We supply steering parts to a large maker of 1:10 model cars and need a waterproof metal-gear RC servo to fit at its factory. The cars are driven through puddles, mud and sand. Beginners hit kerbs and hold the wheels against obstacles, and a stripped or burnt-out servo comes back to us as a warranty claim.

This is a middle-priced product. The car maker reopens the price every year, so we want catalogue bought parts with several sources and little handwork. The servo must open for repair with a screwdriver.

It stands between two posts in the chassis, its ears resting on them. The lead leaves through an opening in one post, 9 mm wide, from 20 mm below the post's top downwards; that post is fitted last. The output lies 10.3 mm from the body's middle, towards the lead. The servo takes the usual 25-tooth horn, 5.9 mm across, with an M3 screw.

| Item | Target or limit |
|---|---|
| Volume | 50,000 a year |
| Space between posts | 41 x 20.5 mm |
| Mounting | four 4.5 mm holes on 48.5 x 10 mm |
| Length over ears | 60 mm |
| Below / above the posts' top | 31 / 20 mm |
| Mass | 70 g |
| Stall torque at 6 V | 0.88 N m (9 kg cm) |
| Lasting load | 1.5 kg on a 20 mm horn (0.29 N m) |
| Side force on the horn | 44 N |
| Speed at 6 V, unloaded | 310 deg/s |
| Travel | 180 degrees |
| Free play at the output | 1 degree |
| Supply | 4.8 to 6 V, at most 2 A |
| Command | pulse, 500 to 2,500 µs |
| Lead | 350 mm, JR three-way plug, 50 N pull |
| Protection | IP54 |

## Design

**What a jammed wheel does to the servo**

Stall sets the strength. A torque of 0.88 N m on a 20 mm horn gives 0.88 / 0.020 = 44 N, which pulls the output shaft sideways while the last gear also pushes it. Lasting work is a third of that torque, and it sets heat and wear.

**Motor and ratio**

A brushless motor would last longer but needs a three-phase driver, which is hard to defend in a middle-priced product. I take a catalogue brushed motor, 17 x 18 mm, with 14,000 rpm free speed, 3.9 ohm and 5.7 mN m at stall. The can nearly fills the 20 mm width.

With 0.23 ohm in lead and bridge, the stall current is 6 / 4.13 = 1.45 A and the torque is 5.7 x 3.9 / 4.13 = 5.4 mN m. A ratio of 254 at 65% efficiency, about 90% a stage, gives 5.4 x 254 x 0.65 = 0.89 N m. If gear drag brings the motor down to 13,200 rpm, the output turns at 13,200 x 6 / 254 = 312 deg/s. Both results sit on their targets, so a different ratio would trade one for the other. A warm winding also lowers the torque. If either falls short, the motor needs a stronger winding, for which the 2 A limit leaves some room.

**Four stages folded onto two pins**

Three stages would each need about 6.3:1. The output wheel has room for about 41 teeth of module 0.4, so its pinion would have six or seven, with hardly any metal left round a pin. Four stages allow 9:51, 10:50, 10:35 and 16:41.

In one line, their centres add up to 9 + 9 + 9 + 11.4 = 38.4 mm, in a room 38.0 mm long, before any wheel radius. I therefore give the first three stages the same 9.0 mm centres and fold them. Gears 1 and 3 turn on a middle pin, and gear 2 turns on a short pin directly above the motor. A small hood bridges the motor pinion and carries the short pin. Gear 2 is bell-shaped and covers the hood.

**Gear materials follow the tooth force**

- Wheel 1 is 7075 aluminium, since it turns fast and carries only about 4 N.
- Wheel 2 is brass.
- Wheel 3 carries about 54 N on a 2.2 mm face and is 42CrMo4 steel.
- The output wheel takes 0.88 / 0.0082 = 107 N on 4.4 mm. Its root stress is about 107 / (4.4 x 0.4 x 0.3) = 203 MPa.

The output gear is brass because its spline stands outside the seal, in the wet, where bare steel would rust. Its flanks will wear first under hard stalls, and that stays open: flank pressure and tooth fatigue must be worked out before release. If brass doesn't hold, the gear must become hardened stainless steel.

The three compound pinions are case-hardened 16MnCr5, pressed into their wheels. A hob could not run out against a wheel made in one piece with its pinion, and separate pieces let me harden only the pinion. All gears are turned and hobbed.

**Holding the output shaft**

The two bearings' centres are 8.7 mm apart, and the horn force acts 6.45 mm above the upper one. With the tooth force of 107 / cos 20° = 114 N added in each bearing's own worst direction, the upper bearing sees 77 + 27 = 104 N and the lower one 33 + 87 = 119 N. Catalogue ball bearings of 6 x 10 x 3 and 5 x 9 x 3 have static ratings of 218 and 169 N.

The lower bearing sits in a hub under the wheel and rides on a hollow boss of the gear deck. This saves height and lets the potentiometer's shaft pass up through the boss.

**Reading the angle at the output**

A magnet and sensor chip would not wear, but they cost more than a 5 kilohm potentiometer. Its blade is clasped by two sprung acetal jaws in the output gear, so the coupling adds no play. A 2 mm pin in the wheel meets lugs in the top cover at 95 degrees each way, before the 220-degree track ends. At stall, a lug takes 0.88 / 0.006 = 147 N.

**A metal waist between plastic ends**

At the lasting load the winding makes about 0.5² x 3.9 = 1 W, and at full stall 8 W. A plastic case would hold that heat near the can. The middle case is therefore aluminium 6063, which spreads it over the whole 22 mm high skin. Heat paste fills the 0.15 mm gap round the motor.

The section is constant, so it can be extruded and sawn. Machining is limited to end registers, motor bore, screw holes and lead notch. Milling from solid would cost far more at 50,000 a year.

Top cover, gear deck and bottom cover are moulded in PA6-GF30. They carry the complicated shapes, and that volume pays for the moulds. The deck holds the motor's pilot bore, the middle pin's lower bush and the lower bearing's boss, so one mould sets the distances between them. The pins' upper ends sit in brass bushes in the top cover.

**Keeping puddles out**

Three joints need sealing. Flat cut gaskets would need careful laying, so I stretch the same round silicone O-ring, 0.9 mm thick, round a locating lip at each joint. A groove 0.65 mm deep squeezes it by 0.25 / 0.9 = 28%. The four case screws pass outside these rings, with small O-rings under their heads.

On the 5.99 mm shaft, a 0.8 mm O-ring in a 7.35 mm seat is squeezed into 0.68 mm, or 15%. Its floor is a shim on the upper bearing.

The price of the narrow case is a rim only 0.3 mm wide outside the grooves in the deck and bottom cover.

**Board, lead and stall protection**

The board lies low beside the motor, held between ledges in the case and posts on the bottom cover. It carries an H-bridge and a small controller. After a lasting stall, the controller cuts the torque to a third; the delay has yet to be worked out from the winding's heating at 8 W. It learns neutral and its own clock rate through the lead once the servo is closed, so the closed case needs no trimming hole.

Driven straight back from full speed, the motor would add its 5.1 V of back-EMF to the supply and draw (6 + 5.1) / 4.13 = 2.7 A, well over the 2 A allowed. The controller must therefore brake it first, shorting it through the bridge until the potentiometer shows that the output has stopped. This isn't in the model yet. The braking current, at most 5.1 / 3.9 = 1.3 A, circulates in the bridge and doesn't load the supply. The motor then starts back from rest at 6 / 4.13 = 1.45 A, as at stall. This makes hard reversals slightly slower.

A TPU grommet is moulded onto the flat three-core lead. Its inner flange bears on about 15 mm² of case wall, so a 50 N pull presses at 3.3 MPa.

**Building and opening it**

1. The motor, potentiometer and one bush go into the deck, and the deck goes onto the case.
2. Gear 1 is lowered beside the hood and slid 0.8 mm into mesh, and the long pin follows.
3. The short pin, gear 2, the output gear and gear 3 go in from above, then the upper bearing, shim and shaft seal.
4. The top cover goes straight down.
5. The board, grommet and bottom cover close the case from below.

Four 2 x 32 mm screws clamp everything, each with 5.7 mm of its length in the top cover. For repair they come out from below and the top cover lifts off the gears. The potentiometer's wires have enough slack for the board to come out.

**Check against the brief**

| Target | Verdict |
|---|---|
| Between posts, lead opening | met: 40.6 x 20 mm; grommet 7.6 mm wide, 22 mm below the posts' top |
| Mounting and horn | met: 4.5 mm holes on 48.5 x 10 mm; 25 teeth, M3; output at 10.3 mm |
| Over ears | met: 54.3 mm |
| Below / above posts | met: 27.6 / 18.0 mm |
| Mass | estimated 57 g; to be weighed |
| Stall torque | 0.89 N m worked out; to be tested, almost no margin |
| Lasting load | to be tested for heat and wear |
| Side force | bearings within rating; plastic boss to be tested |
| Speed | 312 deg/s worked out; to be tested |
| Travel | stops leave 190 degrees; the commanded 180 to be tested |
| Free play | teeth 0.45 degree, about 0.85 with play on the pins; to be tested |
| Supply | 1.45 A worked out at 6 V, both at stall and on reversal after braking, which must still be programmed; before release the supply current must be measured below 2 A |
| Command | to be tested on the finished board |
| Lead | about 400 mm with JR plug; pull to be tested |
| IP54 | to be tested |
| Opening for repair | met: four cross-recess screws |
| Volume, price | processes suit 50,000 a year; not costed; second sources and the handwork on eight soldered wires still to be settled |

The weak spots are the 0.3 mm rims, case gaskets that fill about 90% of their grooves, and the brass output teeth. A cord 0.05 mm over size would fill a groove completely, so the gaskets must change to 0.8 mm cord in grooves still 0.65 mm deep but only 0.95 mm wide, which also widens the rims to 0.4 mm. The first pinion's bore also closes slightly when it is pressed into its wheel, which leaves very little play on the pin, so the bore must be made larger by as much. There is no slipping clutch, so a kerb hit harder than stall goes straight into the teeth; this is to be tested in the car. The car maker must also say whether its steering has a servo saver; if not, one must be added at the horn.

design.py (build123d, millimetres) builds the pieces and their assembly, and ends with product, the parts list, where each made piece names the folder of its shop programs. Its other words: bodies: what moves as one, the first standing still; joins: how the copies of a body hold; joints: a tree, each at 0 in the pose drawn; flexible: thin and springy; couples: gears, screws, belts and cables; cables: drawn only; order: each copy with the way it comes from, and how far; show: about six seconds of the product at work; yearly: how many are made in a year; spec: the ratings, loads, sizes and flows of such a product; drives: what moves each axis; tools: tool points with their payload. Part 1 of 2:

FILE: design.py
"""Waterproof metal-gear servo, standard size, 9 kg cm. z up, y along the case, output and lead at +y."""

import math

from build123d import *


# ---- Case
CASE_W, CASE_L, CASE_R = 20, 40.6, 1
COVER_Z, CASE_Z, DECK_Z, TOP_Z, SHOULDER_Z = 1.3, 3, 25, 27.6, 37.7  # underside of bottom cover, case, deck, top cover; the shoulder
WALL, DRAFT = 1.2, 0.6
SCREW_X, SCREW_Y, SCREW_HOLE = 7.9, 18.2, 2.2
SCREW_D, SCREW_L, SCREW_PILOT, SCREW_HEAD = 2, 32, 1.8, 3.8  # pilot 0.9 d, tapering to 0.85 d, for glass-filled nylon
SCREWS = [(i * SCREW_X, j * SCREW_Y) for j in (1, -1) for i in (1, -1)]
ROOM_WALL, ROOM_CORNER, ROOM_R = 1.3, 2.4, 3  # the eight-sided room: wall, cut corner from the screw, radius
LIP_PLAY, LIP_W, LIP_H, LEAD_IN = 0.05, 0.8, 1, 0.3  # locating lips
COVER_LIP_H = 1.6  # the bottom cover's lip also stiffens it against its gasket
GROOVE_W, GROOVE_DEEP, CORD = 1.05, 0.65, 0.9  # the gaskets are O-rings stretched round the lips: squeezed 28%, the groove filled to 90%
SCREW_SEAL_BORE, SCREW_SEAL_CORD, SCREW_SEAL_SEAT, SCREW_SEAL_DEEP = 2, 0.4, 3, 0.3  # round the seat the head bears on a land 0.4 wide

# ---- Gear train: module, pinion teeth, wheel teeth, the pinion's profile shift (the wheel has its negative); 254:1
STAGES = [(0.3, 9, 51, 0.3), (0.3, 10, 50, 0.35), (0.4, 10, 35, 0.35), (0.4, 16, 41, 0.3)]
PRESSURE_ANGLE, BACKLASH = 20, 0.02  # each gear's teeth are this much thin, 0.45 degrees in all at the output, 0.85 with the gears' play on their pins; greased
CENTRES = [m * (pinion + wheel) / 2 for m, pinion, wheel, _ in STAGES]
OUTPUT_Y = 10.3
MIDDLE_Y = OUTPUT_Y - CENTRES[3]
MOTOR_Y = MIDDLE_Y - CENTRES[0]
WHEEL_FACE = [1, 1.4, 2.2, 4.4]
# Each gear rests on its thrust face and can lift by its float; RUN_GAP is then still left under whatever overlaps it
END_FLOAT, OUTPUT_FLOAT, RUN_GAP = 0.2, 0.1, 0.2
PROUD, EDGE = 0.1, 0.1  # a thrust face above the face round it; a broken edge
FIRST_Z = DECK_Z + RUN_GAP
SECOND_Z = FIRST_Z + WHEEL_FACE[0] + END_FLOAT + RUN_GAP
OUTPUT_Z = SECOND_Z + WHEEL_FACE[1] + END_FLOAT + RUN_GAP
THIRD_Z = OUTPUT_Z + WHEEL_FACE[3] + OUTPUT_FLOAT + RUN_GAP
WHEEL_Z = [FIRST_Z, SECOND_Z, THIRD_Z, OUTPUT_Z]  # underside of the wheel of each stage
WHEEL_TOP = [z + face for z, face in zip(WHEEL_Z, WHEEL_FACE)]
PIN_D, LONG_PIN_L, SHORT_PIN_L = 1.5, 14, 10  # m6, a push fit in the bushes' H7
GEAR_BORE, HOOD_BORE = 1.53, 1.49  # the gears run on the pins; the short one is a push fit in the hood
STUB_D, PRESS = [2.4, 3.2, 5], 0.04  # each compound wheel's bore, and its pinion's interference
BELL_D, BELL_ROOM, BELL_ROOF = 8.3, 6.7, 2  # second wheel
BUSH_D, BUSH_L, BUSH_PRESS, BUSH_BOSS = 3.5, 1.6, 0.035, 5.5  # the bushes are knurled, and drawn plain
PIN_ROOM, SHORT_PIN_PROUD = 1.1, 0.3  # above the bushes: room for the longest pins that ISO 8734 allows, and the short pin's end
MOTOR_PINION_L, MOTOR_PINION_PRESS = 2.2, 0.02  # on the plain shaft it holds 0.1 N m

# ---- Output: servo spline 25T, 5.9 across, M3 for the horn screw
SPLINE_D, SPLINE_ROOT, SPLINE_TEETH, SPLINE_LAND = 5.9, 5.3, 25, 0.12
SPLINE_L, SPLINE_TOP, SPLINE_CHAMFER = 3.9, 45.6, 0.4
NECK_D, NECK_L, SHAFT_D = 5.2, 1, 5.99  # the upper bearing slides off with the cover
HORN_THREAD, HORN_DRILL, HORN_THREAD_L, HORN_DRILL_L, HORN_SINK = 3, 2.5, 6.5, 8, 3.6
COLLAR_D, HUB_D, HUB_L, RELIEF_D, RELIEF_DEEP = 7, 10.6, 1.4, 7.5, 0.3  # the hub holds the lower bearing partly below the mesh
UPPER_BEARING, LOWER_BEARING = (6, 10, 3), (5, 9, 3)  # at stall, with the horn's pull: 104 and 119 N of their static 218 and 169 N
UPPER_PRESS, LOWER_PRESS = 0.02, 0.01  # the outer rings' seats are this much small; both bearings are captive between shoulders
POCKET_L, POCKET_W, POCKET_DEEP = 5.2, 4.2, 4.7  # keys the coupler
COUPLER_BASE, COUPLER_PRESS = 1.2, 0.08
JAW_W, JAW_T, JAW_ROOM, JAW_PAD, JAW_GRIP = 2.6, 0.8, 0.2, 1, 0.1  # each jaw is sprung by JAW_GRIP and presses with 4 N
STOP_D, STOP_RIDGES, STOP_L, STOP_R, STOP_PROUD = 2, 2.08, 5, 6, 2  # the grooved pin's ridges, 2.15 before it is driven, are drawn as a plain shank
TRAVEL, OVERTRAVEL, LUG_W = 90, 5, 3  # each way from neutral; a lug takes 147 N at stall
SEAL_BORE, SEAL_CORD, SEAL_SEAT, SEAL_DEEP = 5.8, 0.8, 7.35, 1.2  # O-ring, greased, squeezed 15%
SHIM, SHIM_SEAT, SHIM_DEEP = (6, 8, 0.2), 8.3, 0.25  # the shim is the floor of the O-ring's gland

# ---- Top cover: standard servo mount, four 4.5 holes on 48.5 x 10
TAB_W, TAB_SPAN, TAB_T, TAB_R = 18.6, 54.3, 2.4, 1.3
MOUNT_X, MOUNT_Y, MOUNT_D, MOUNT_SLOT = 10, 48.5, 4.5, 2.6
RIB_W, RIB_H, RIB_L = 1.1, 1.6, 6.3
DISC_D, PLATEAU_W, PLATEAU_END, PLATEAU_Z, PLATEAU_R, WAIST_R = 19.7, 18, -13.9, 39.4, 0.8, 1.5
PAD_START, PAD_Z, BUMP_Y, BUMP_R = -1.6, 39.6, -2.2, 2.5
STEP_R, STEP_END, STEP_Z = 5.9, -16.9, 39.1
BOSS_D, BOSS_Z, CROWN_D, CROWN_Z, SHAFT_HOLE = 12.8, 40.5, 10.8, 40.8, 6.2
GATE_AT, GATE_D, GATE_DEEP, GATE_PIP = (-4.8, 2.1), 2.2, 0.2, 0.9
BLEND = 0.15
ROOF_Z, BEARING_BOSS = 38, 12.4
LABEL_W, LABEL_L, LABEL_T, LABEL_R = 16, 10.5, 0.1, 0.3
LABEL_Y = (PAD_START + PLATEAU_END) / 2

# ---- Gear deck
FLOOR_Z = DECK_Z
WELL_R, WELL_SLIDE, LIP_GAP = 8.05, 0.8, 5.6  # gear 1 is lowered beside the hood, then slid into mesh
HOOD_R, HOOD_ROOM_R, HOOD_ROOF, HOOD_BOSS = 3, 2, 1.2, 3.4
PEDESTAL_D, POT_SHAFT_HOLE, DECK_RIB_W, DECK_RIB_H = 5.9, 3.2, 0.9, 1.6
PEDESTAL_FOOT_D = 10  # level with the ribs, it spreads the lower bearing's load into them and the floor
MOTOR_RING_D, MOTOR_FOOT_D, PILOT_PLAY = 7.5, 4, 0.02  # motor and potentiometer are centred by their bosses in the deck

# ---- Motor, potentiometer and board
MOTOR_D, MOTOR_L, MOTOR_Z = 17, 18, 22.8
MOTOR_SEAT, MOTOR_RING, REGISTER_Z = 17.3, 1, 22.5  # the can hangs free in the case, and heat paste fills the gap
MOTOR_BOSS, MOTOR_BOSS_H, MOTOR_CAP_H, MOTOR_SHAFT, MOTOR_TAG_X, MOTOR_TAG_L = 5, 1.2, 0.8, 1.5, 5.5, 1.6
MOTOR_SCREW_X, MOTOR_SCREW_D, MOTOR_SCREW_L, MOTOR_SCREW_HOLE, MOTOR_THREAD_L = 5, 1.6, 4, 1.8, 2.5  # two M1.6 in the can's face
POT_D, POT_H, POT_EAR_X, POT_EAR_D, POT_EAR_T, POT_PILOT = 9.6, 5, 6.6, 3.4, 0.8, 4.5
POT_SHAFT, POT_BLADE, POT_BLADE_L, POT_TAG_Y, POT_TAG_L = 3, 1.5, 2.2, 3.2, 1.8
POT_SCREW_D, POT_SCREW_L, POT_SCREW_PILOT = 1.7, 5, 1.5
POT_Z = FLOOR_Z - WALL
BOARD_Z, BOARD_T, BOARD_PLAY, BOARD_END, LEDGE = 8.2, 1, 0.1, -1.3, 0.9
PAD_PITCH, PAD_HOLE, LEAD_PAD_Y, POT_PAD_Y, MOTOR_PAD = 2, 0.8, 14.3, 1.8, (6.4, 1)
POST_D, POST_PLAY, POSTS = 1.6, 0.15, [(0, -0.4), (5.6, 15.6), (-5.6, 15.6)]

# ---- Lead and plug: JR-type three-way socket, 2.54 pitch
WIRE_D, LEAD_Z = 1.3, 4.2
MOTOR_WIRE, POT_WIRE, LOOP_R, LOOP_Z = 0.9, 0.8, 2.5, 15
NOTCH_W, NOTCH_H, GROMMET_SQUEEZE = 5.4, 2.4, 0.15  # the grommet's neck is squeezed in the notch
GROMMET_W, GROMMET_H, GROMMET_L, GROMMET_R, GROMMET_DROP = 7.6, 4, 2.7, 0.5, 0.6
FLANGE_W, FLANGE_H, FLANGE_T = 7.4, 3.8, 1.5  # the grommet is moulded onto the lead; this flange passes a pull of 50 N to the case's wall
PLUG_L, PLUG_W, PLUG_T, PLUG_BAND, PLUG_STEP, PLUG_PITCH = 14, 7.9, 2.6, 4.8, 0.4, 2.54
PLUG_AT, PLUG_TURN = (-50, 19.5, 12.7), (10, -34, 151)
CONTACT_W, CONTACT_L, CONTACT_X = 1.8, 11, 2
# The red core's way from the grommet to the plug: x, y, z, then bearing and rise of the line from it to the white core
COILS = [
    (0.2, 27.8, 4.2, -5, -5), (0.7, 35.3, 4.6, 5, -40), (-2, 41.4, 4.3, 10, -80), (-8.9, 43.7, 2.9, -20, -80),
    (-15.2, 39.8, 2.7, -30, -65), (-17.6, 33.4, 2.5, -25, -50), (-17.4, 26.6, 5.6, -25, -40), (-14.4, 22.8, 10.4, -15, -40),
    (-9.4, 23.2, 15.9, -10, -40), (-6.2, 28, 19.3, -10, -35), (-4.8, 35.4, 19.2, -15, -30), (-5.7, 41.1, 15.2, -15, -30),
    (-9.5, 42.5, 9, -15, -35), (-13.3, 38.2, 5.3, -20, -30), (-14.8, 31, 6.4, -15, -20), (-14, 26.8, 11.6, -10, -15),
    (-12.2, 27.3, 18.9, -5, -15), (-10.5, 33, 23.5, -5, -15), (-10.1, 39.8, 22.9, -5, -20), (-11.5, 45, 17.7, -10, -20),
    (-13.9, 45.3, 11.4, -10, -20), (-16.9, 40.4, 6.6, -15, -15), (-18.9, 33.7, 6.6, -15, -5), (-20.5, 27.9, 11.4, -10, 5),
    (-21.6, 27.4, 18.2, 0, 10), (-22.5, 32.6, 23.4, 5, 5), (-23.4, 39.3, 23.2, 5, 5), (-23.7, 45.2, 18.3, 5, 5),
    (-23.7, 47.1, 10.9, 5, 0), (-23.6, 44.3, 4.6, 0, 0), (-23.3, 37.3, 1.9, 0, 10), (-23.7, 31, 4.6, 5, 20),
    (-26.2, 28.3, 11.3, 20, 25), (-29.8, 30.1, 17, 30, 25), (-34.1, 35.7, 19.4, 30, 15), (-36.6, 41.4, 16.3, 30, 10),
    (-36.4, 44, 9.1, 25, 10), (-33.7, 40.9, 3.7, 25, 15), (-30.4, 34.3, 2.9, 25, 15), (-28.9, 28, 6.9, 25, 20),
    (-29.4, 24.4, 13.1, 35, 20), (-32.8, 25.1, 19.5, 40, 20), (-37.6, 29.6, 21.4, 45, 15), (-41.5, 34.9, 17.7, 40, 10),
    (-42, 37.4, 11.1, 40, 10), (-39.2, 35.9, 4.4, 40, 10), (-34.7, 31.3, 1.9, 40, 20), (-31.4, 25.4, 4.9, 45, 25),
    (-33.1, 22.2, 10.7, 65, 30), (-39.6, 22.9, 14.2, 70, 5), (-46.2, 25, 11.6, 65, -20), (-49.2, 23.2, 5.9, 50, -30),
    (-46.3, 17.9, 1.9, 50, -15), (-40.9, 13.8, 3.2, 50, -5), (-39, 12.3, 10, 55, 5), (-43.5, 14.9, 14.2, 55, 15),
]

UP = (Align.CENTER, Align.CENTER, Align.MIN)
DOWN = (Align.CENTER, Align.CENTER, Align.MAX)
ROOM_X, ROOM_Y = CASE_W / 2 - ROOM_WALL, CASE_L / 2 - ROOM_WALL
DECK_BUSH_Z, TOP_BUSH_Z = FIRST_Z - BUSH_L, WHEEL_TOP[2] + PROUD + END_FLOAT
SHORT_PIN_Z = TOP_BUSH_Z + BUSH_L + SHORT_PIN_PROUD - SHORT_PIN_L
BELL_TOP_Z = THIRD_Z - END_FLOAT - RUN_GAP
HOOD_Z, HOOD_TOP = SECOND_Z, BELL_TOP_Z - BELL_ROOF - PROUD
MOTOR_PINION_Z = HOOD_Z - RUN_GAP - MOTOR_PINION_L
MOTOR_SCREWS = [(k * MOTOR_SCREW_X, MOTOR_Y) for k in (1, -1)]
LOWER_BEARING_Z, UPPER_BEARING_Z = OUTPUT_Z - HUB_L, WHEEL_TOP[2] + END_FLOAT + RUN_GAP
LOWER_BEARING_TOP, UPPER_BEARING_TOP = LOWER_BEARING_Z + LOWER_BEARING[2], UPPER_BEARING_Z + UPPER_BEARING[2]
POCKET_Z, GLAND_Z = LOWER_BEARING_TOP + RELIEF_DEEP, UPPER_BEARING_TOP + OUTPUT_FLOAT
# Each compound gear's pinion: where its stub ends, where the stub meets the teeth, where the teeth end
PINION_Z = [
    (FIRST_Z, WHEEL_TOP[0], OUTPUT_Z),
    (HOOD_TOP, BELL_TOP_Z, TOP_BUSH_Z - END_FLOAT),
    (TOP_BUSH_Z - END_FLOAT, THIRD_Z, OUTPUT_Z),
]
WIRE_PADS = {
    "lead": [(k * PAD_PITCH, LEAD_PAD_Y) for k in (1, 0, -1)],
    "potentiometer": [(k * PAD_PITCH, POT_PAD_Y) for k in (1, 0, -1)],
    "motor": [(k * MOTOR_PAD[0], MOTOR_PAD[1]) for k in (1, -1)],
}


def level(z):
    return Plane.XY.offset(z)


def polar(r, angle):
    return r * math.cos(angle), r * math.sin(angle)


def tip_d(module, teeth, shift):
    return module * (teeth + 2 + 2 * shift)


def pinion_of(stage):
    module, teeth, _, shift = STAGES[stage]
    return module, teeth, shift


def wheel_of(stage):
    module, _, teeth, shift = STAGES[stage]
    return module, teeth, -shift


def gear_outline(module, teeth, shift):
    """Involute teeth, the first on +x."""
    alpha = math.radians(PRESSURE_ANGLE)
    pitch, tip = module * teeth / 2, tip_d(module, teeth, shift) / 2
    base, root = pitch * math.cos(alpha), tip - 2.25 * module
    involute = lambda a: math.tan(a) - a
    at_pitch = (module * (math.pi / 2 + 2 * shift * math.tan(alpha)) - BACKLASH) / (2 * pitch)
    half = lambda r: at_pitch + involute(alpha) - involute(math.acos(min(base / r, 1)))
    foot = root if base < root + 0.1 * module else base
    radii = foot, (foot + tip) / 2, tip
    step = 2 * math.pi / teeth
    with BuildLine() as tooth:
        for side in (-1, 1):
            ThreePointArc(*[polar(r, side * half(r)) for r in radii])
            if foot > root:
                Line(polar(root, side * half(foot)), polar(foot, side * half(foot)))
        ThreePointArc(polar(tip, -half(tip)), (tip, 0), polar(tip, half(tip)))
        ThreePointArc(polar(root, half(foot)), polar(root, step / 2), polar(root, step - half(foot)))
    face = Face(Wire([edge.rotate(Axis.Z, k * 360 / teeth) for k in range(teeth) for edge in tooth.edges()]))
    return face if face.normal_at().Z > 0 else -face


def room_outline(grow=0.0, corner=ROOM_CORNER):
    """The eight-sided room inside the four screws; lips, grooves and gaskets follow it."""
    x, y = ROOM_X + grow, ROOM_Y + grow
    diagonal = SCREW_X + SCREW_Y - (corner - grow) * math.sqrt(2)
    half = [(x, x - diagonal), (x, diagonal - x), (diagonal - y, y), (y - diagonal, y)]
    with BuildSketch() as outline:
        Polygon(*half, *[(-u, -v) for u, v in half], align=None)
        fillet(outline.vertices(), ROOM_R + grow)
    return outline.sketch


def case_outline():
    with BuildSketch() as outline:
        RectangleRounded(CASE_W, CASE_L, CASE_R)
    return outline.sketch


def groove_outline():
    return room_outline(GROOVE_W - LIP_PLAY) - room_outline(-LIP_PLAY)


def drafted(outline, low, high):
    """A prism that narrows upward by the mould's draft."""
    with BuildPart() as prism:
        extrude(level(low) * outline, high - low)
        draft(prism.faces().filter_by(Plane.XY, reverse=True), level(low), DRAFT)
    return prism.part


def lip(z, way, high):
    """A locating lip with its lead-in, standing on the joint face at z."""
    with BuildPart() as ring:
        extrude(level(z) * room_outline(-LIP_PLAY), way * high)
        chamfer(ring.edges().group_by(Axis.Z)[-1 if way > 0 else 0], min(LEAD_IN, high / 3))
        extrude(level(z) * room_outline(-LIP_PLAY - LIP_W), way * high, mode=Mode.SUBTRACT)
    return ring.part


def plateau_outline(inset=0.0):
    """The raised top: round about the output, straight to the end of the label."""
    with BuildSketch() as outline:
        with Locations((0, (OUTPUT_Y + PLATEAU_END + inset) / 2)):
            RectangleRounded(PLATEAU_W - 2 * inset, OUTPUT_Y - PLATEAU_END - inset, PLATEAU_R)
        with Locations((0, OUTPUT_Y)):
            Circle(DISC_D / 2 - 1.2 * inset)
        fillet([v for v in outline.vertices() if 0 < v.Y < OUTPUT_Y], WAIST_R)
    return outline.sketch


def disc(y, diameter):
    with BuildSketch() as outline:
        with Locations((0, y)):
            Circle(diameter / 2)
    return outline.sketch


def raised(outline, top, foot=SHOULDER_Z):
    """A field of the top cover, its upper edge blended."""
    with BuildPart() as field:
        extrude(level(foot) * outline, top - foot)
        fillet(field.edges().group_by(Axis.Z)[-1], BLEND)
    return field.part


def make_top_cover():
    bearing_d, ceiling = UPPER_BEARING[1] - UPPER_PRESS, SHOULDER_Z - WALL
    with BuildPart() as cover:
        add(drafted(case_outline(), TOP_Z, SHOULDER_Z))
        fillet(cover.edges().group_by(Axis.Z)[-1], BLEND / 3)
        # plateau, label pad, curved step and stepped boss
        with BuildSketch(mode=Mode.PRIVATE) as pad:
            with Locations((0, LABEL_Y)):
                Rectangle(PLATEAU_W, PAD_START - PLATEAU_END)
            fillet(pad.vertices().group_by(Axis.Y)[0], PLATEAU_R)
            with Locations((0, BUMP_Y)):
                Circle(BUMP_R)
        add(raised(plateau_outline(), PLATEAU_Z))
        add(raised(pad.sketch, PAD_Z))
        add(raised(disc(STEP_END + STEP_R, 2 * STEP_R), STEP_Z))
        add(raised(disc(OUTPUT_Y, BOSS_D), BOSS_Z))
        fillet([e for e in cover.edges().filter_by_position(Axis.Z, PLATEAU_Z - 0.01, PLATEAU_Z + 0.01).filter_by(GeomType.CIRCLE) if abs(e.radius - BOSS_D / 2) < 0.01], BLEND)
        add(raised(disc(OUTPUT_Y, CROWN_D), CROWN_Z))
        with Locations((*GATE_AT, PLATEAU_Z)):
            Cone(GATE_D / 2 - 2 * GATE_DEEP, GATE_D / 2, GATE_DEEP, align=DOWN, mode=Mode.SUBTRACT)
            Cylinder(GATE_PIP / 2, GATE_DEEP, align=DOWN)
        # mounting tabs with slotted holes, and a rib on each
        with BuildSketch(mode=Mode.PRIVATE) as tabs:
            RectangleRounded(TAB_W, TAB_SPAN, TAB_R)
            with GridLocations(MOUNT_X, MOUNT_Y, 2, 2):
                Circle(MOUNT_D / 2, mode=Mode.SUBTRACT)
            with GridLocations(MOUNT_X, TAB_SPAN, 2, 2):
                Rectangle(MOUNT_SLOT, TAB_SPAN - MOUNT_Y, mode=Mode.SUBTRACT)
            fillet([v for v in tabs.vertices() if abs(abs(abs(v.X) - MOUNT_X / 2) - MOUNT_SLOT / 2) < 0.01], 2 * BLEND)
        add(raised(tabs.sketch, TOP_Z + TAB_T, TOP_Z))
        with BuildSketch(Plane.YZ):
            foot, wall = TOP_Z + TAB_T, CASE_L / 2 - BLEND
            Polygon((wall, foot), (CASE_L / 2 + RIB_L, foot), (wall, foot + RIB_H), align=None)
            Polygon((-wall, foot), (-wall, foot + RIB_H), (-CASE_L / 2 - RIB_L, foot), align=None)
        extrude(amount=RIB_W / 2, both=True)
        # gear room
        add(drafted(room_outline(), TOP_Z, ceiling), mode=Mode.SUBTRACT)
        extrude(level(ceiling) * plateau_outline(WALL), ROOF_Z - ceiling, mode=Mode.SUBTRACT)
        with Locations((0, STEP_END + STEP_R, ceiling)):
            Cylinder(STEP_R - WALL, ROOF_Z - ceiling, align=UP, mode=Mode.SUBTRACT)
        # bosses for the upper bearing and the two bushes
        with Locations((0, OUTPUT_Y, UPPER_BEARING_Z)):
            Cylinder(BEARING_BOSS / 2, ROOF_Z - UPPER_BEARING_Z, align=UP)
        with Locations((0, MIDDLE_Y, TOP_BUSH_Z + PROUD), (0, MOTOR_Y, TOP_BUSH_Z + PROUD)):
            Cylinder(BUSH_BOSS / 2, ROOF_Z - TOP_BUSH_Z - PROUD, align=UP)
            Cylinder(BUSH_D / 2, BUSH_L - PROUD, align=UP, mode=Mode.SUBTRACT)
            Cone(BUSH_D / 2 + LEAD_IN, BUSH_D / 2, LEAD_IN, align=UP, mode=Mode.SUBTRACT)
            Cylinder(PIN_D / 2 + EDGE, BUSH_L - PROUD + PIN_ROOM, align=UP, mode=Mode.SUBTRACT)
        # two lugs that end the stop pin's track
        lug_z = WHEEL_TOP[3] + OUTPUT_FLOAT + RUN_GAP
        with BuildSketch(level(lug_z)) as lugs:
            for side in (1, -1):
                with Locations(Location((0, OUTPUT_Y), 90 + side * (TRAVEL + OVERTRAVEL))):
                    with Locations((bearing_d / 2 + LEAD_IN, side * (STOP_D + LUG_W) / 2)):
                        Rectangle(ROOM_X - bearing_d / 2, LUG_W, align=(Align.MIN, Align.CENTER))
            add(room_outline(EDGE), mode=Mode.INTERSECT)
        extrude(amount=ROOF_Z - lug_z)
        # seats for bearing, shim and O-ring, and the shaft's hole
        with Locations((0, OUTPUT_Y, UPPER_BEARING_Z)):
            Cylinder(bearing_d / 2, GLAND_Z - UPPER_BEARING_Z, align=UP, mode=Mode.SUBTRACT)
            Cone(bearing_d / 2 + LEAD_IN, bearing_d / 2, LEAD_IN, align=UP, mode=Mode.SUBTRACT)
        with Locations((0, OUTPUT_Y, GLAND_Z)):
            Cylinder(SHIM_SEAT / 2, SHIM_DEEP, align=UP, mode=Mode.SUBTRACT)
            Cylinder(SEAL_SEAT / 2, SEAL_DEEP, align=UP, mode=Mode.SUBTRACT)
            Cylinder(SHAFT_HOLE / 2, CROWN_Z - GLAND_Z, align=UP, mode=Mode.SUBTRACT)
        with Locations((0, OUTPUT_Y, GLAND_Z + SHIM_DEEP)):
            Cone(SEAL_SEAT / 2 + 2 * EDGE, SEAL_SEAT / 2, LEAD_IN, align=UP, mode=Mode.SUBTRACT)
        # pilot holes for the case screws, cored up to the roof
        with Locations(*[(x, y, TOP_Z) for x, y in SCREWS]):
            Cone(SCREW_PILOT / 2, SCREW_PILOT / 2 - 0.08, ceiling - TOP_Z, align=UP, mode=Mode.SUBTRACT)
            Cone(SCREW_D / 2, SCREW_PILOT / 2 - EDGE, LEAD_IN, align=UP, mode=Mode.SUBTRACT)
    return cover.part


def hood_room():
    """The bore that centres the motor, the pinion's room under the hood, and the window in which gear 1 meets it."""
    pilot = (MOTOR_BOSS + PILOT_PLAY) / 2
    with BuildPart() as room:
        with BuildSketch(level(MOTOR_Z)):
            with Locations((0, MOTOR_Y)):
                Circle(pilot)
            with Locations((0, MIDDLE_Y)):
                Circle(WELL_R, mode=Mode.INTERSECT)
            with Locations((0, MOTOR_Y)):
                Circle(HOOD_ROOM_R)
        extrude(amount=HOOD_Z - MOTOR_Z)
        with Locations((0, MOTOR_Y, MOTOR_Z)):
            Cylinder(pilot, MOTOR_BOSS_H + RUN_GAP, align=UP)
            Cone(pilot + LEAD_IN, pilot, LEAD_IN, align=UP)
    return room.part


def make_gear_deck():
    inner = room_outline(-LIP_PLAY - LIP_W)
    with BuildPart() as deck:
        # rim with a gasket groove on each side; the floor fills the lower lip
        extrude(level(DECK_Z) * case_outline(), TOP_Z - DECK_Z)
        extrude(level(TOP_Z) * groove_outline(), -GROOVE_DEEP, mode=Mode.SUBTRACT)
        extrude(level(DECK_Z) * groove_outline(), GROOVE_DEEP, mode=Mode.SUBTRACT)
        add(lip(DECK_Z, -1, WALL))
        # the upper lip is broken beside gear 1's well, and lower under the output wheel
        for side, high in ((-1, LIP_H), (1, OUTPUT_Z - RUN_GAP - TOP_Z)):
            add(lip(TOP_Z, 1, high).split(Plane((0, MIDDLE_Y + side * LIP_GAP / 2, 0), z_dir=(0, side, 0))))
        extrude(level(FLOOR_Z) * inner, TOP_Z - FLOOR_Z, mode=Mode.SUBTRACT)
        extrude(level(POT_Z) * inner, WALL)
        with Locations(*[(x, y, DECK_Z) for x, y in SCREWS]):
            Cylinder(SCREW_HOLE / 2, TOP_Z - DECK_Z, align=UP, mode=Mode.SUBTRACT)
        # ribbed pedestal for the lower bearing, on its foot
        with Locations((0, OUTPUT_Y, FLOOR_Z)):
            Cone(PEDESTAL_FOOT_D / 2 + LIP_PLAY, PEDESTAL_FOOT_D / 2, DECK_RIB_H, align=UP)
            Cone(PEDESTAL_D / 2 + LIP_PLAY, PEDESTAL_D / 2, LOWER_BEARING_Z - FLOOR_Z, align=UP)
            Cylinder(LOWER_BEARING[0] / 2, LOWER_BEARING_TOP - PROUD - FLOOR_Z, align=UP)
        chamfer(deck.edges().group_by(Axis.Z)[-1], LEAD_IN)
        with Locations((0, OUTPUT_Y, FLOOR_Z)):
            Box(2 * ROOM_X - LIP_W, DECK_RIB_W, DECK_RIB_H, align=UP)
            Box(DECK_RIB_W, ROOM_Y - OUTPUT_Y - LIP_W / 2, DECK_RIB_H, align=(Align.CENTER, Align.MIN, Align.MIN))
        # hood over the motor pinion, with the short pin's boss
        with Locations((0, MOTOR_Y, FLOOR_Z)):
            Cylinder(HOOD_R, HOOD_Z + HOOD_ROOF - FLOOR_Z, align=UP)
            Cylinder(HOOD_BOSS / 2, HOOD_TOP - FLOOR_Z, align=UP)
        # gear 1's well, and its way in beside the hood's roof
        with BuildSketch(level(FLOOR_Z)):
            with Locations((0, MIDDLE_Y)):
                Circle(WELL_R)
            with Locations((0, MOTOR_Y)):
                Circle(MOTOR_BOSS / 2 - EDGE, mode=Mode.SUBTRACT)
            with Locations((0, MIDDLE_Y + WELL_SLIDE)):
                Circle(WELL_R)
        extrude(amount=HOOD_Z + HOOD_ROOF - FLOOR_Z, mode=Mode.SUBTRACT)
        # underside: the motor's ring and feet, bush boss, potentiometer bosses
        with BuildSketch(level(MOTOR_Z)):
            with Locations((0, MOTOR_Y)):
                Circle(MOTOR_RING_D / 2)
                SlotCenterToCenter(2 * MOTOR_SCREW_X, MOTOR_FOOT_D)
            with Locations((0, MIDDLE_Y)):
                Circle(BUSH_BOSS / 2)
        extrude(amount=POT_Z - MOTOR_Z)
        ear_z = POT_Z - POT_H + POT_EAR_T
        with Locations((POT_EAR_X, OUTPUT_Y, ear_z), (-POT_EAR_X, OUTPUT_Y, ear_z)):
            Cone(POT_EAR_D / 2 - LIP_PLAY, POT_EAR_D / 2, POT_Z - ear_z, align=UP)
            Cone(POT_SCREW_PILOT / 2, POT_SCREW_PILOT / 2 - LIP_PLAY, POT_SCREW_L - LEAD_IN, align=UP, mode=Mode.SUBTRACT)
        # holes
        add(hood_room(), mode=Mode.SUBTRACT)
        with Locations(*[(x, y, MOTOR_Z) for x, y in MOTOR_SCREWS]):
            Cylinder(MOTOR_SCREW_HOLE / 2, FLOOR_Z - MOTOR_Z, align=UP, mode=Mode.SUBTRACT)
        with Locations((0, MIDDLE_Y, FLOOR_Z)):
            Cylinder(BUSH_D / 2, FLOOR_Z - DECK_BUSH_Z, align=DOWN, mode=Mode.SUBTRACT)
            Cone(BUSH_D / 2, BUSH_D / 2 + LEAD_IN, LEAD_IN, align=DOWN, mode=Mode.SUBTRACT)
        with Locations((0, MOTOR_Y, HOOD_TOP)):
            Cylinder(HOOD_BORE / 2, HOOD_TOP - SHORT_PIN_Z, align=DOWN, mode=Mode.SUBTRACT)
            Cone(HOOD_BORE / 2, HOOD_BORE / 2 + 2 * EDGE, 2 * EDGE, align=DOWN, mode=Mode.SUBTRACT)
        with Locations((0, OUTPUT_Y, POT_Z)):
            Cone(POT_SHAFT_HOLE / 2 + 0.07, POT_SHAFT_HOLE / 2, LOWER_BEARING_TOP - POT_Z, align=UP, mode=Mode.SUBTRACT)
            Cylinder((POT_PILOT + PILOT_PLAY) / 2, 1, align=UP, mode=Mode.SUBTRACT)
            Cone(POT_PILOT / 2 + LEAD_IN, POT_PILOT / 2, LEAD_IN, align=UP, mode=Mode.SUBTRACT)
    return deck.part


def case_section(seat=MOTOR_SEAT):
    """The extrusion: a round seat for the motor, and a bay for board and potentiometer."""
    with BuildSketch() as bay:
        add(room_outline(corner=ROOM_CORNER + LEDGE))
        with Locations((0, MOTOR_Y)):
            Rectangle(CASE_W, CASE_L, align=(Align.CENTER, Align.MAX), mode=Mode.SUBTRACT)
            Circle(MOTOR_SEAT / 2 + MOTOR_RING, mode=Mode.SUBTRACT)
        fillet(bay.vertices().group_by(Axis.Y)[0], 0.6)
    with BuildSketch() as section:
        add(case_outline())
        add(bay.sketch, mode=Mode.SUBTRACT)
        with Locations((0, MOTOR_Y)):
            Circle(seat / 2, mode=Mode.SUBTRACT)
    return section.sketch


def make_middle_case():
    with BuildPart() as case:
        extrude(level(CASE_Z) * case_section(), DECK_Z - CASE_Z)
        # registers for the lips; the lower one's floor is the board's ledge
        extrude(level(REGISTER_Z) * room_outline(), DECK_Z - REGISTER_Z, mode=Mode.SUBTRACT)
        extrude(level(CASE_Z) * room_outline(), BOARD_Z + BOARD_T - CASE_Z, mode=Mode.SUBTRACT)
        with Locations(*[(x, y, CASE_Z) for x, y in SCREWS]):
            Cylinder(SCREW_HOLE / 2, DECK_Z - CASE_Z, align=UP, mode=Mode.SUBTRACT)
        with Locations((0, CASE_L / 2, CASE_Z)):
            Box(NOTCH_W, 3 * ROOM_WALL, NOTCH_H, align=UP, mode=Mode.SUBTRACT)
    return case.part


def make_bottom_cover():
    floor = COVER_Z + WALL
    with BuildPart() as cover:
        extrude(level(CASE_Z) * case_outline(), COVER_Z - CASE_Z)
        fillet(cover.edges().group_by(Axis.Z)[0], BLEND)
        # groove and lip, the lip broken for the grommet
        extrude(level(CASE_Z) * groove_outline(), -GROOVE_DEEP, mode=Mode.SUBTRACT)
        add(lip(CASE_Z, 1, COVER_LIP_H))
        with Locations((0, ROOM_Y, CASE_Z)):
            Box(FLANGE_W + 2 * LEAD_IN, 4 * LIP_W, COVER_LIP_H, align=UP, mode=Mode.SUBTRACT)
        extrude(level(floor) * room_outline(-LIP_PLAY - LIP_W), CASE_Z - floor, mode=Mode.SUBTRACT)
        # posts that keep the board at its ledges, short enough never to hold the cover off its gasket
        with Locations(*[(x, y, floor) for x, y in POSTS]):
            Cone(POST_D / 2 + 0.1, POST_D / 2, BOARD_Z - POST_PLAY - floor, align=UP)
        # screw holes with seats for the O-rings
        with Locations(*[(x, y, COVER_Z) for x, y in SCREWS]):
            Cylinder(SCREW_HOLE / 2, CASE_Z - COVER_Z, align=UP, mode=Mode.SUBTRACT)
            Cylinder(SCREW_SEAL_SEAT / 2, SCREW_SEAL_DEEP, align=UP, mode=Mode.SUBTRACT)
    return cover.part


def lead_section():
    """The three cores side by side, joined by their web."""
    with BuildSketch() as section:
        with GridLocations(WIRE_D, 0, 3, 1):
            Circle(WIRE_D / 2)
        Rectangle(2 * WIRE_D, WIRE_D / 3)
    return section.sketch


def make_grommet():
    """Origin on the case's outer face, in the middle of the lead."""
    low = CASE_Z - LEAD_Z
    with BuildPart() as grommet:
        with BuildSketch(Plane.XZ):
            with Locations((0, -GROMMET_DROP)):
                RectangleRounded(GROMMET_W, GROMMET_H, GROMMET_R)
        extrude(amount=-GROMMET_L)
        chamfer(grommet.edges().group_by(Axis.Y)[-1], 2 * BLEND)
        # neck, squeezed in the notch, and inner flange
        with Locations((0, 0, low)):
            Box(NOTCH_W + 2 * GROMMET_SQUEEZE, ROOM_WALL, NOTCH_H + GROMMET_SQUEEZE, align=(Align.CENTER, Align.MAX, Align.MIN))
        with BuildSketch(level(low)):
            with Locations((0, -CASE_L / 2)):
                add(room_outline())
            with Locations((0, -ROOM_WALL - FLANGE_T)):
                Rectangle(FLANGE_W, 2 * FLANGE_T, align=(Align.CENTER, Align.MIN), mode=Mode.INTERSECT)
        extrude(amount=FLANGE_H)
        extrude(Plane.XZ * lead_section(), GROMMET_L + FLANGE_T, both=True, mode=Mode.SUBTRACT)
    return grommet.part


def make_label():
    with BuildPart() as label:
        with BuildSketch():
            RectangleRounded(LABEL_W, LABEL_L, LABEL_R)
        extrude(amount=LABEL_T)
    return label.part


def output_profile():
    """The turned outside of the output gear as (radius, z), from the wheel's underside to the tip."""
    wheel, top = tip_d(*wheel_of(3)) / 2, SPLINE_TOP - WHEEL_Z[3]
    collar, spline = UPPER_BEARING_Z - WHEEL_Z[3], top - SPLINE_L
    return [
        (wheel, 0), (wheel, WHEEL_FACE[3]), (COLLAR_D / 2, WHEEL_FACE[3]), (COLLAR_D / 2, collar), (SHAFT_D / 2, collar),
        (SHAFT_D / 2, spline - NECK_L - 2 * EDGE), (SHAFT_D / 2 - 2 * EDGE, spline - NECK_L), (NECK_D / 2, spline - NECK_L), (NECK_D / 2, spline),
        (SPLINE_D / 2, spline), (SPLINE_D / 2, top - SPLINE_CHAMFER), (SPLINE_D / 2 - SPLINE_CHAMFER, top),
    ]


def spline_corners():
    """Straight-flanked serration, with a land on each tip and in each root."""
    step, tip, root = 2 * math.pi / SPLINE_TEETH, SPLINE_LAND / SPLINE_D, SPLINE_LAND / SPLINE_ROOT
    tooth = (SPLINE_D, -tip), (SPLINE_D, tip), (SPLINE_ROOT, step / 2 - root), (SPLINE_ROOT, step / 2 + root)
    return [polar(across / 2, k * step + angle) for k in range(SPLINE_TEETH) for across, angle in tooth]


def make_output_gear():
    """Origin under the wheel; at neutral +x points to gear 3."""
    top, seat = SPLINE_TOP - WHEEL_Z[3], LOWER_BEARING[1] - LOWER_PRESS
    with BuildPart() as gear:
        with BuildSketch(Plane.XZ):
            Polygon((0, WHEEL_FACE[3]), *output_profile()[2:9], (0, top - SPLINE_L), align=None)
        revolve(axis=Axis.Z)
        extrude(gear_outline(*wheel_of(3)), WHEEL_FACE[3])
        with BuildSketch(level(top)):
            Polygon(*spline_corners(), align=None)
        extrude(amount=-SPLINE_L)
        with BuildSketch(Plane.XZ):
            r = SPLINE_D / 2 - SPLINE_CHAMFER
            Polygon((r, top), (r + 1, top - 1), (r + 1, top), align=None)
        revolve(axis=Axis.Z, mode=Mode.SUBTRACT)
        # tapped bore for the horn screw
        with BuildSketch(Plane.XZ):
            sink, drill = (HORN_SINK - HORN_THREAD) / 2, top - HORN_DRILL_L
            Polygon((0, top), (0, drill - HORN_DRILL / 2 / math.tan(math.radians(59))), (HORN_DRILL / 2, drill), (HORN_DRILL / 2, top - HORN_THREAD_L),
                    (HORN_THREAD / 2, top - HORN_THREAD_L), (HORN_THREAD / 2, top - sink), (HORN_SINK / 2, top), align=None)
        revolve(axis=Axis.Z, mode=Mode.SUBTRACT)
        # hub with the bearing's recess, the coupler's pocket and the stop pin's hole
        with Locations((0, 0, -HUB_L)):
            Cylinder(HUB_D / 2, HUB_L, align=UP)
            Cylinder(seat / 2, LOWER_BEARING[2], align=UP, mode=Mode.SUBTRACT)
            Cone(seat / 2 + LEAD_IN, seat / 2, LEAD_IN, align=UP, mode=Mode.SUBTRACT)
            Cylinder(RELIEF_D / 2, LOWER_BEARING[2] + RELIEF_DEEP, align=UP, mode=Mode.SUBTRACT)
        with BuildSketch(level(POCKET_Z - OUTPUT_Z)):
            SlotOverall(POCKET_L, POCKET_W)
        extrude(amount=POCKET_DEEP, mode=Mode.SUBTRACT)
        chamfer(gear.faces().filter_by(Plane.XY).sort_by_distance((0, 0, POCKET_Z - OUTPUT_Z))[0].inner_wires()[0].edges(), LEAD_IN)
        with Locations((-STOP_R, 0, WHEEL_FACE[3])):
            Cylinder(STOP_D / 2, STOP_L - STOP_PROUD, align=DOWN, mode=Mode.SUBTRACT)
    return gear.part


def make_coupler():
    """Origin between the jaws' tips. The jaws clasp the potentiometer's blade without play, and give if it stands off the axis"""
    base, pad, back = POCKET_DEEP - COUPLER_BASE, POT_BLADE / 2 - JAW_GRIP, POT_BLADE / 2 + JAW_ROOM
    with BuildPart() as coupler:
        with BuildSketch(level(base)):
            SlotOverall(POCKET_L + COUPLER_PRESS, POCKET_W + COUPLER_PRESS)
        extrude(amount=COUPLER_BASE)
        chamfer(coupler.edges().group_by(Axis.Z)[-1], 2 * EDGE)
        with Locations((0, 0, base)):
            Box(JAW_W, 2 * back, COUPLER_BASE, align=UP, mode=Mode.SUBTRACT)
        with BuildSketch(Plane.YZ):
            Polygon((pad + LEAD_IN, 0), (back + JAW_T, 0), (back + JAW_T, base), (back, base), (back, JAW_PAD + JAW_ROOM), (pad, JAW_PAD), (pad, LEAD_IN), align=None)
            mirror(about=Plane.YZ)
        extrude(amount=JAW_W / 2, both=True)
    return coupler.part


def plain_wheel(stage):
    with BuildPart() as wheel:
        extrude(gear_outline(*wheel_of(stage)), WHEEL_FACE[stage])
        Cylinder(STUB_D[stage] / 2, WHEEL_FACE[stage], align=UP, mode=Mode.SUBTRACT)
    return wheel.part


def make_first_wheel():
    return plain_wheel(0)


def make_second_wheel():
    """Bell-shaped: it covers the deck's hood."""
    top = BELL_TOP_Z - WHEEL_Z[1]
    with BuildPart() as wheel:
        extrude(gear_outline(*wheel_of(1)), WHEEL_FACE[1])
        Cylinder(BELL_D / 2, top, align=UP)
        chamfer(wheel.edges().group_by(Axis.Z)[-1], LEAD_IN)
        Cylinder(BELL_ROOM / 2, top - BELL_ROOF, align=UP, mode=Mode.SUBTRACT)
        Cylinder(STUB_D[1] / 2, top, align=UP, mode=Mode.SUBTRACT)
    return wheel.part


def make_third_wheel():
    return plain_wheel(2)


def pinion_lengths(gear):
    """Stub and teeth of a compound gear's pinion."""
    end, shoulder, tip = PINION_Z[gear]
    return abs(shoulder - end), abs(tip - shoulder)


def stub_pinion(gear):
    """Origin at the shoulder: teeth above it, and below it the stub that is pressed into the wheel."""
    stub, face = pinion_lengths(gear)
    with BuildPart() as pinion:
        extrude(gear_outline(*pinion_of(gear + 1)), face)
        Cylinder((STUB_D[gear] + PRESS) / 2, stub, align=DOWN)
        chamfer(pinion.edges().group_by(Axis.Z)[0], EDGE)
        with Locations((0, 0, -stub)):
            Cylinder(GEAR_BORE / 2, stub + face, align=UP, mode=Mode.SUBTRACT)
    return pinion.part


def make_first_pinion():
    return stub_pinion(0)


def make_second_pinion():
    return stub_pinion(1)


def make_third_pinion():
    return stub_pinion(2)


def make_motor_pinion():
    with BuildPart() as pinion:
        extrude(gear_outline(*pinion_of(0)), MOTOR_PINION_L)
        Cylinder((MOTOR_SHAFT - MOTOR_PINION_PRESS) / 2, MOTOR_PINION_L, align=UP, mode=Mode.SUBTRACT)
    return pinion.part


def make_pin_bush():
    with BuildPart() as bush:
        Cylinder((BUSH_D + BUSH_PRESS) / 2, BUSH_L, align=UP)
        chamfer(bush.edges().group_by(Axis.Z)[0], LEAD_IN)
        Cylinder(PIN_D / 2, BUSH_L, align=UP, mode=Mode.SUBTRACT)
        with Locations((0, 0, BUSH_L)):
            Cone(PIN_D / 2, PIN_D / 2 + LEAD_IN, LEAD_IN, align=DOWN, mode=Mode.SUBTRACT)
    return bush.part


def board_outline():
    with BuildSketch() as outline:
        add(room_outline(-BOARD_PLAY))
        with Locations((0, BOARD_END)):
            Rectangle(CASE_W, CASE_L, align=(Align.CENTER, Align.MAX), mode=Mode.SUBTRACT)
    return outline.sketch


def make_board():
    with BuildPart() as board:
        extrude(board_outline(), BOARD_T)
        with Locations(*[at for pads in WIRE_PADS.values() for at in pads]):
            Cylinder(PAD_HOLE / 2, BOARD_T, align=UP, mode=Mode.SUBTRACT)
    return board.part


# ---- Bought pieces


def make_motor():
    """Origin on the can's front face."""
    with BuildPart() as motor:
        Cylinder(MOTOR_D / 2, MOTOR_L, align=DOWN)
        fillet(motor.edges().group_by(Axis.Z)[-1], 0.8)
        chamfer(motor.edges().group_by(Axis.Z)[0], LEAD_IN)
        Cylinder(MOTOR_BOSS / 2, MOTOR_BOSS_H, align=UP)
        with Locations((0, 0, MOTOR_BOSS_H)):
            Cylinder(MOTOR_SHAFT / 2 + 0.02, MOTOR_L, align=DOWN, mode=Mode.SUBTRACT)
        with GridLocations(2 * MOTOR_SCREW_X, 0, 2, 1):
            Cylinder(MOTOR_SCREW_D / 2, MOTOR_THREAD_L, align=DOWN, mode=Mode.SUBTRACT)
        with Locations((0, 0, -MOTOR_L)):
            Cylinder(MOTOR_BOSS / 2, MOTOR_CAP_H, align=DOWN)
            with GridLocations(2 * MOTOR_TAG_X, 0, 2, 1):
                Box(1.5, 0.3, MOTOR_TAG_L, align=DOWN)
    return motor.part


def make_motor_shaft():
    top = MOTOR_PINION_Z + MOTOR_PINION_L - MOTOR_Z
    with BuildPart() as shaft:
        with Locations((0, 0, top)):
            Cylinder(MOTOR_SHAFT / 2, top + MOTOR_L - MOTOR_BOSS_H - EDGE, align=DOWN)
        chamfer(shaft.edges().group_by(Axis.Z)[-1], EDGE)
    return shaft.part


def make_potentiometer():
    """Origin on the face that lies against the deck."""
    with BuildPart() as pot:
        Cylinder(POT_D / 2, POT_H, align=DOWN)
        Cylinder(POT_PILOT / 2, 0.9, align=UP)
        with BuildSketch(level(-POT_H)):
            SlotCenterToCenter(2 * POT_EAR_X, POT_EAR_D)
            with GridLocations(2 * POT_EAR_X, 0, 2, 1):
                Circle(POT_SCREW_D / 2 + 0.1, mode=Mode.SUBTRACT)
        extrude(amount=POT_EAR_T)
        with Locations((0, POT_TAG_Y, -POT_H)):
            with GridLocations(PAD_PITCH, 0, 3, 1):
                Box(1, 0.3, POT_TAG_L, align=DOWN)
        with Locations((0, 0, 1 - POT_H)):
            Cylinder(POT_SHAFT / 2 + 0.02, POT_H, align=UP, mode=Mode.SUBTRACT)
    return pot.part


def make_potentiometer_shaft():
    foot = LOWER_BEARING_TOP - POT_Z
    with BuildPart() as shaft:
        with Locations((0, 0, foot)):
            Cylinder(POT_SHAFT / 2, foot + POT_H - 1 - EDGE / 2, align=DOWN)
        with BuildSketch(level(foot)):
            Circle(POT_SHAFT / 2)
            Rectangle(POT_BLADE, POT_SHAFT + 1, mode=Mode.INTERSECT)
        extrude(amount=POT_BLADE_L)
        chamfer(shaft.edges().group_by(Axis.Z)[-1], 2 * EDGE)
    return shaft.part

def bearing_ring(size, outer):
    """One ring of a shielded miniature bearing; balls and shields go with the outer ring."""
    bore, outside, width = size
    race = 0.22 * (outside - bore) / 2 + 0.1
    with BuildPart() as ring:
        Cylinder(outside / 2 if outer else bore / 2 + race, width, align=UP)
        Cylinder(outside / 2 - race if outer else bore / 2, width, align=UP, mode=Mode.SUBTRACT)
        chamfer(ring.edges().filter_by(GeomType.CIRCLE), EDGE)
        if outer:
            with Locations((0, 0, width / 2)):
                Cylinder(outside / 2 - race, width - 4 * EDGE)
                Cylinder(bore / 2 + race + 0.02, width, mode=Mode.SUBTRACT)
    return ring.part


def dowel(d, length):
    with BuildPart() as pin:
        Cylinder(d / 2, length, align=UP)
        chamfer(pin.edges().filter_by(GeomType.CIRCLE), d / 10)
    return pin.part


def o_ring(bore, cord):
    with BuildPart() as ring:
        Torus((bore + cord) / 2, cord / 2)
    return ring.part


def make_case_gasket():
    """An O-ring as it lies, stretched round a lip."""
    with BuildPart() as gasket:
        path = room_outline(CORD / 2 - LIP_PLAY).wire()
        with BuildSketch(Plane(path @ 0, x_dir=(0, 0, 1), z_dir=path % 0)):
            Circle(CORD / 2)
        sweep(path=path)
    return gasket.part


def make_seal_shim():
    bore, outside, thick = SHIM
    with BuildPart() as shim:
        Cylinder(outside / 2, thick, align=UP)
        Cylinder(bore / 2, thick, align=UP, mode=Mode.SUBTRACT)
    return shim.part


def pan_screw(d, length, head, high):
    """Pan head with a cross recess; origin under the head, shank toward -z."""
    with BuildPart() as screw:
        Cylinder(head / 2, high, align=UP)
        fillet(screw.edges().group_by(Axis.Z)[-1], high / 2)
        Cylinder(d / 2, length, align=DOWN)
        chamfer(screw.edges().group_by(Axis.Z)[0], d / 4)
        with BuildSketch(level(high)):
            Rectangle(d, d / 4)
            Rectangle(d / 4, d)
        extrude(amount=-0.7 * high, mode=Mode.SUBTRACT)
    return screw.part


def make_plug_housing():
    """Origin in the middle of the wire end; the mouths face +x."""
    along = (Align.MIN, Align.CENTER, Align.CENTER)
    with BuildPart() as plug:
        Box(PLUG_L, PLUG_W, PLUG_T, align=along)
        chamfer(plug.edges().filter_by(Axis.X).group_by(Axis.Z)[0], 0.4)  # the two bevels key it in the receiver
        with Locations((0, 0, PLUG_STEP / 2)):
            Box(PLUG_BAND, PLUG_W + PLUG_STEP, PLUG_T + PLUG_STEP, align=along)
        with Locations((PLUG_BAND - 1.3, 0, PLUG_T / 2 + PLUG_STEP)):
            Cylinder(0.7, BLEND, align=DOWN, mode=Mode.SUBTRACT)
        with GridLocations(0, PLUG_PITCH, 1, 3):
            Box(CONTACT_X + CONTACT_L, CONTACT_W, CONTACT_W, align=along, mode=Mode.SUBTRACT)
            Box(PLUG_L, 1, 1, align=along, mode=Mode.SUBTRACT)
            with Locations((PLUG_L - 6, 0, -PLUG_T / 2)):
                Box(2, 1.4, 1, align=along, mode=Mode.SUBTRACT)  # latch windows
    return plug.part


def make_plug_contact():
    """Crimp barrel from the origin, socket for a 0.64 square pin toward +x."""
    along = (Align.MIN, Align.CENTER, Align.CENTER)
    with BuildPart() as contact:
        with BuildSketch(Plane.YZ):
            Circle(WIRE_D / 2 + EDGE)
        extrude(amount=CONTACT_L / 2)
        with Locations((CONTACT_L / 2, 0, 0)):
            Box(CONTACT_L / 2, CONTACT_W, CONTACT_W, align=along)
            Box(CONTACT_L / 2, 1.3, 1.3, align=along, mode=Mode.SUBTRACT)
    return contact.part


# ---- Wiring
PLUG = Location(PLUG_AT, PLUG_TURN)
X, Y, Z = Vector(1, 0, 0), Vector(0, 1, 0), Vector(0, 0, 1)


def wire(d, colour, way):
    return {"d": d, "finish": f"{colour} plastic", "through": [["case", list(Vector(at)), list(Vector(heading).normalized())] for at, heading in way]}


def lead_core(side, colour):
    """From its pad under the board through the grommet and the coils to its contact; side is 1 for white, -1 for black."""
    bend = BOARD_Z - LEAD_Z
    way = [((side * PAD_PITCH, LEAD_PAD_Y, BOARD_Z), -Z), ((side * WIRE_D, LEAD_PAD_Y + bend, LEAD_Z), Y), ((side * WIRE_D, CASE_L / 2 + GROMMET_L, LEAD_Z), Y)]
    mouth, contact = [(PLUG * Pos(x, -side * PLUG_PITCH, 0)).position for x in (-1, CONTACT_X)]
    points = [Vector(way[-1][0])]
    for x, y, z, bearing, rise in COILS:
        across = Vector(*polar(math.cos(math.radians(rise)), math.radians(bearing)), math.sin(math.radians(rise)))
        points.append(Vector(x, y, z) + across * side * WIRE_D)
    points.append(mouth)
    way += [(here, after - before) for before, here, after in zip(points, points[1:], points[2:])]
    return wire(WIRE_D, colour, way + [(mouth, contact - mouth), (contact, contact - mouth)])


def motor_wire(side, colour):
    z = MOTOR_Z - MOTOR_L - MOTOR_TAG_L + MOTOR_WIRE / 2
    x, y = side * MOTOR_PAD[0], MOTOR_PAD[1]
    return wire(MOTOR_WIRE, colour, [((side * MOTOR_TAG_X, MOTOR_Y + 0.15, z), Y), ((x, y - (BOARD_Z - z), z), Y), ((x, y, BOARD_Z), Z)])


def potentiometer_wire(side, colour):
    """Laid in an S, whose slack lets the board come out of the case."""
    tag, pad, r = OUTPUT_Y + POT_TAG_Y, POT_PAD_Y, LOOP_R
    way = [
        (tag, POT_Z - POT_H - POT_TAG_L, -Z), (tag, LOOP_Z, -Z), (tag - r, LOOP_Z - r, -Y), (pad + 3 * r, LOOP_Z - r, -Y),
        (pad + 2 * r, LOOP_Z, Z), (pad + r, LOOP_Z + r, -Y), (pad, LOOP_Z, -Z), (pad, BOARD_Z + BOARD_T, -Z),
    ]
    return wire(POT_WIRE, colour, [((side * PAD_PITCH, y, z), heading) for y, z, heading in way])


def gap_toward(bearing, stage):
    """The turn that points a gap of this stage's pinion at its wheel."""
    return bearing + 180 / STAGES[stage][1]


if __name__ == "__main__":
    gasket, bush, contact = make_case_gasket(), make_pin_bush(), make_plug_contact()
    case_screw, screw_seal = pan_screw(SCREW_D, SCREW_L, SCREW_HEAD, COVER_Z), o_ring(SCREW_SEAL_BORE, SCREW_SEAL_CORD)
    pot_screw, motor_screw = pan_screw(POT_SCREW_D, POT_SCREW_L, 3.2, 1.2), pan_screw(MOTOR_SCREW_D, MOTOR_SCREW_L, 3.2, 1.3)
    sunk = GROOVE_DEEP / 2
    assembly = Compound(children=[
        Location((0, 0, 0)) * make_middle_case(),  # Middle case-1
        Location((0, 0, 0)) * make_gear_deck(),  # Gear deck-1
        Location((0, 0, 0)) * make_top_cover(),  # Top cover-1
        Location((0, 0, 0)) * make_bottom_cover(),  # Bottom cover-1
        *[Location((0, 0, z)) * gasket for z in (CASE_Z - sunk, DECK_Z + sunk, TOP_Z - sunk)],  # Case gasket
        *[Location((x, y, COVER_Z), (180, 0, 0)) * case_screw for x, y in SCREWS],  # Case screw
        *[Location((x, y, COVER_Z + SCREW_SEAL_DEEP / 2)) * screw_seal for x, y in SCREWS],  # Screw seal
        Location((0, LABEL_Y, PAD_Z)) * make_label(),  # Label-1
        Location((0, CASE_L / 2, LEAD_Z)) * make_grommet(),  # Grommet-1
        Location((0, OUTPUT_Y, WHEEL_Z[3]), -90) * make_output_gear(),  # Output gear-1
        Location((0, OUTPUT_Y + STOP_R, WHEEL_TOP[3] + STOP_PROUD - STOP_L)) * dowel(STOP_RIDGES, STOP_L),  # Stop pin-1
        Location((0, OUTPUT_Y, POCKET_Z), -90) * make_coupler(),  # Coupler-1
        Location((0, OUTPUT_Y, UPPER_BEARING_Z)) * bearing_ring(UPPER_BEARING, True),  # Upper bearing outer ring-1
        Location((0, OUTPUT_Y, UPPER_BEARING_Z)) * bearing_ring(UPPER_BEARING, False),  # Upper bearing inner ring-1
        Location((0, OUTPUT_Y, LOWER_BEARING_Z)) * bearing_ring(LOWER_BEARING, True),  # Lower bearing outer ring-1
        Location((0, OUTPUT_Y, LOWER_BEARING_Z)) * bearing_ring(LOWER_BEARING, False),  # Lower bearing inner ring-1
        Location((0, OUTPUT_Y, UPPER_BEARING_TOP)) * make_seal_shim(),  # Seal shim-1
        Location((0, OUTPUT_Y, GLAND_Z + SEAL_DEEP - SEAL_CORD / 2)) * o_ring(SEAL_BORE, SEAL_CORD),  # Shaft seal-1
        Location((0, MIDDLE_Y, WHEEL_Z[0]), -90) * make_first_wheel(),  # First wheel-1
        Location((0, MIDDLE_Y, PINION_Z[0][1]), gap_toward(-90, 1)) * make_first_pinion(),  # First pinion-1
        Location((0, MOTOR_Y, WHEEL_Z[1]), 90) * make_second_wheel(),  # Second wheel-1
        Location((0, MOTOR_Y, PINION_Z[1][1]), gap_toward(90, 2)) * make_second_pinion(),  # Second pinion-1
        Location((0, MIDDLE_Y, WHEEL_Z[2]), -90) * make_third_wheel(),  # Third wheel-1
        Location((0, MIDDLE_Y, PINION_Z[2][1]), gap_toward(90, 3)) * Rot(180, 0, 0) * make_third_pinion(),  # Third pinion-1
        Location((0, MIDDLE_Y, DECK_BUSH_Z)) * dowel(PIN_D, LONG_PIN_L),  # Long pin-1
        Location((0, MOTOR_Y, SHORT_PIN_Z)) * dowel(PIN_D, SHORT_PIN_L),  # Short pin-1
        Location((0, MIDDLE_Y, DECK_BUSH_Z)) * bush,  # Pin bush-1
        *[Location((0, y, TOP_BUSH_Z + BUSH_L), (180, 0, 0)) * bush for y in (MIDDLE_Y, MOTOR_Y)],  # Pin bush
        Location((0, MOTOR_Y, MOTOR_Z)) * make_motor(),  # Motor-1
        Location((0, MOTOR_Y, MOTOR_Z)) * make_motor_shaft(),  # Motor shaft-1
        Location((0, MOTOR_Y, MOTOR_PINION_Z), gap_toward(90, 0)) * make_motor_pinion(),  # Motor pinion-1
        *[Location((x, y, FLOOR_Z)) * motor_screw for x, y in MOTOR_SCREWS],  # Motor screw
        Location((0, OUTPUT_Y, POT_Z)) * make_potentiometer(),  # Potentiometer-1
        Location((0, OUTPUT_Y, POT_Z)) * make_potentiometer_shaft(),  # Potentiometer shaft-1
        *[Location((x, OUTPUT_Y, POT_Z - POT_H), (180, 0, 0)) * pot_screw for x in (POT_EAR_X, -POT_EAR_X)],  # Potentiometer screw
        Location((0, 0, BOARD_Z)) * make_board(),  # Board-1
        PLUG * make_plug_housing(),  # Plug housing-1
        *[PLUG * Pos(CONTACT_X, k * PLUG_PITCH, 0) * contact for k in (-1, 0, 1)],  # Plug contact
    ])

MOTOR = "brushed DC motor 17 x 18, shaft 1.5, boss 5, two M1.6 face holes, 6 V, 14000 rpm, 3.9 ohm, stall 5.7 mN m at 1.54 A"
POTENTIOMETER = "servo potentiometer 5k linear, 220 deg, blade shaft 3"
PLUG_KIT = "JR servo socket, 3-way, 2.54 pitch, with crimp contacts, 3 A"
BELOW, ABOVE = [0, 0, -1], [0, 0, 1]


def copies(name, count):
    return [f"{name}-{k + 1}" for k in range(count)]


def put(what, way, travel):
    return {"put": [what] if isinstance(what, str) else what, "from": way, "travel": travel}


def group(name, first, *steps):
    return {"group": name, "steps": [{"put": [first] if isinstance(first, str) else first}, *steps]}


def hinge(name, body, y, **more):
    return {"name": name, "type": "hinge", "on": "case", "moves": body, "at": [0, y, TOP_Z], "axis": ABOVE, **more}


def mesh(stage, follows, drive, pinion, wheel):
    return {"follows": follows, "drive": drive, "ratio": -STAGES[stage][2] / STAGES[stage][1], "between": [pinion, wheel]}


def self_tapping(d, pitch, length):
    return [{"male": True, "d": d, "pitch": -pitch, "from": [0, 0, 0], "to": [0, 0, -length]}]


product = {
    "name": "Waterproof metal-gear RC servo, standard size, 9 kg cm",
    "yearly": 50000,
    "pieces": {
        "Top cover": {"folder": "top_cover", "material": "PA6-GF30", "finish": "black plastic"},
        "Gear deck": {"folder": "gear_deck", "material": "PA6-GF30", "finish": "black plastic"},
        "Middle case": {"folder": "middle_case", "material": "aluminium 6063-T6", "finish": "aluminium"},
        "Bottom cover": {"folder": "bottom_cover", "material": "PA6-GF30", "finish": "black plastic"},
        "Grommet": {"folder": "grommet", "material": "TPU", "finish": "black rubber"},
        "Label": {"folder": "label", "material": "PET", "finish": "#f2e23c plastic"},
        "Output gear": {"folder": "output_gear", "material": "brass C360", "finish": "brass"},
        "Coupler": {"folder": "coupler", "material": "acetal (POM)", "finish": "white plastic", "flexible": True},
        "First wheel": {"folder": "first_wheel", "material": "aluminium 7075-T6", "finish": "aluminium"},
        "Second wheel": {"folder": "second_wheel", "material": "brass C360", "finish": "brass"},
        "Third wheel": {"folder": "third_wheel", "material": "alloy steel 42CrMo4", "finish": "steel"},
        "First pinion": {"folder": "first_pinion", "material": "case-hardening steel 16MnCr5", "finish": "steel"},
        "Second pinion": {"folder": "second_pinion", "material": "case-hardening steel 16MnCr5", "finish": "steel"},
        "Third pinion": {"folder": "third_pinion", "material": "case-hardening steel 16MnCr5", "finish": "steel"},
        "Motor pinion": {"folder": "motor_pinion", "material": "brass C360", "finish": "brass"},
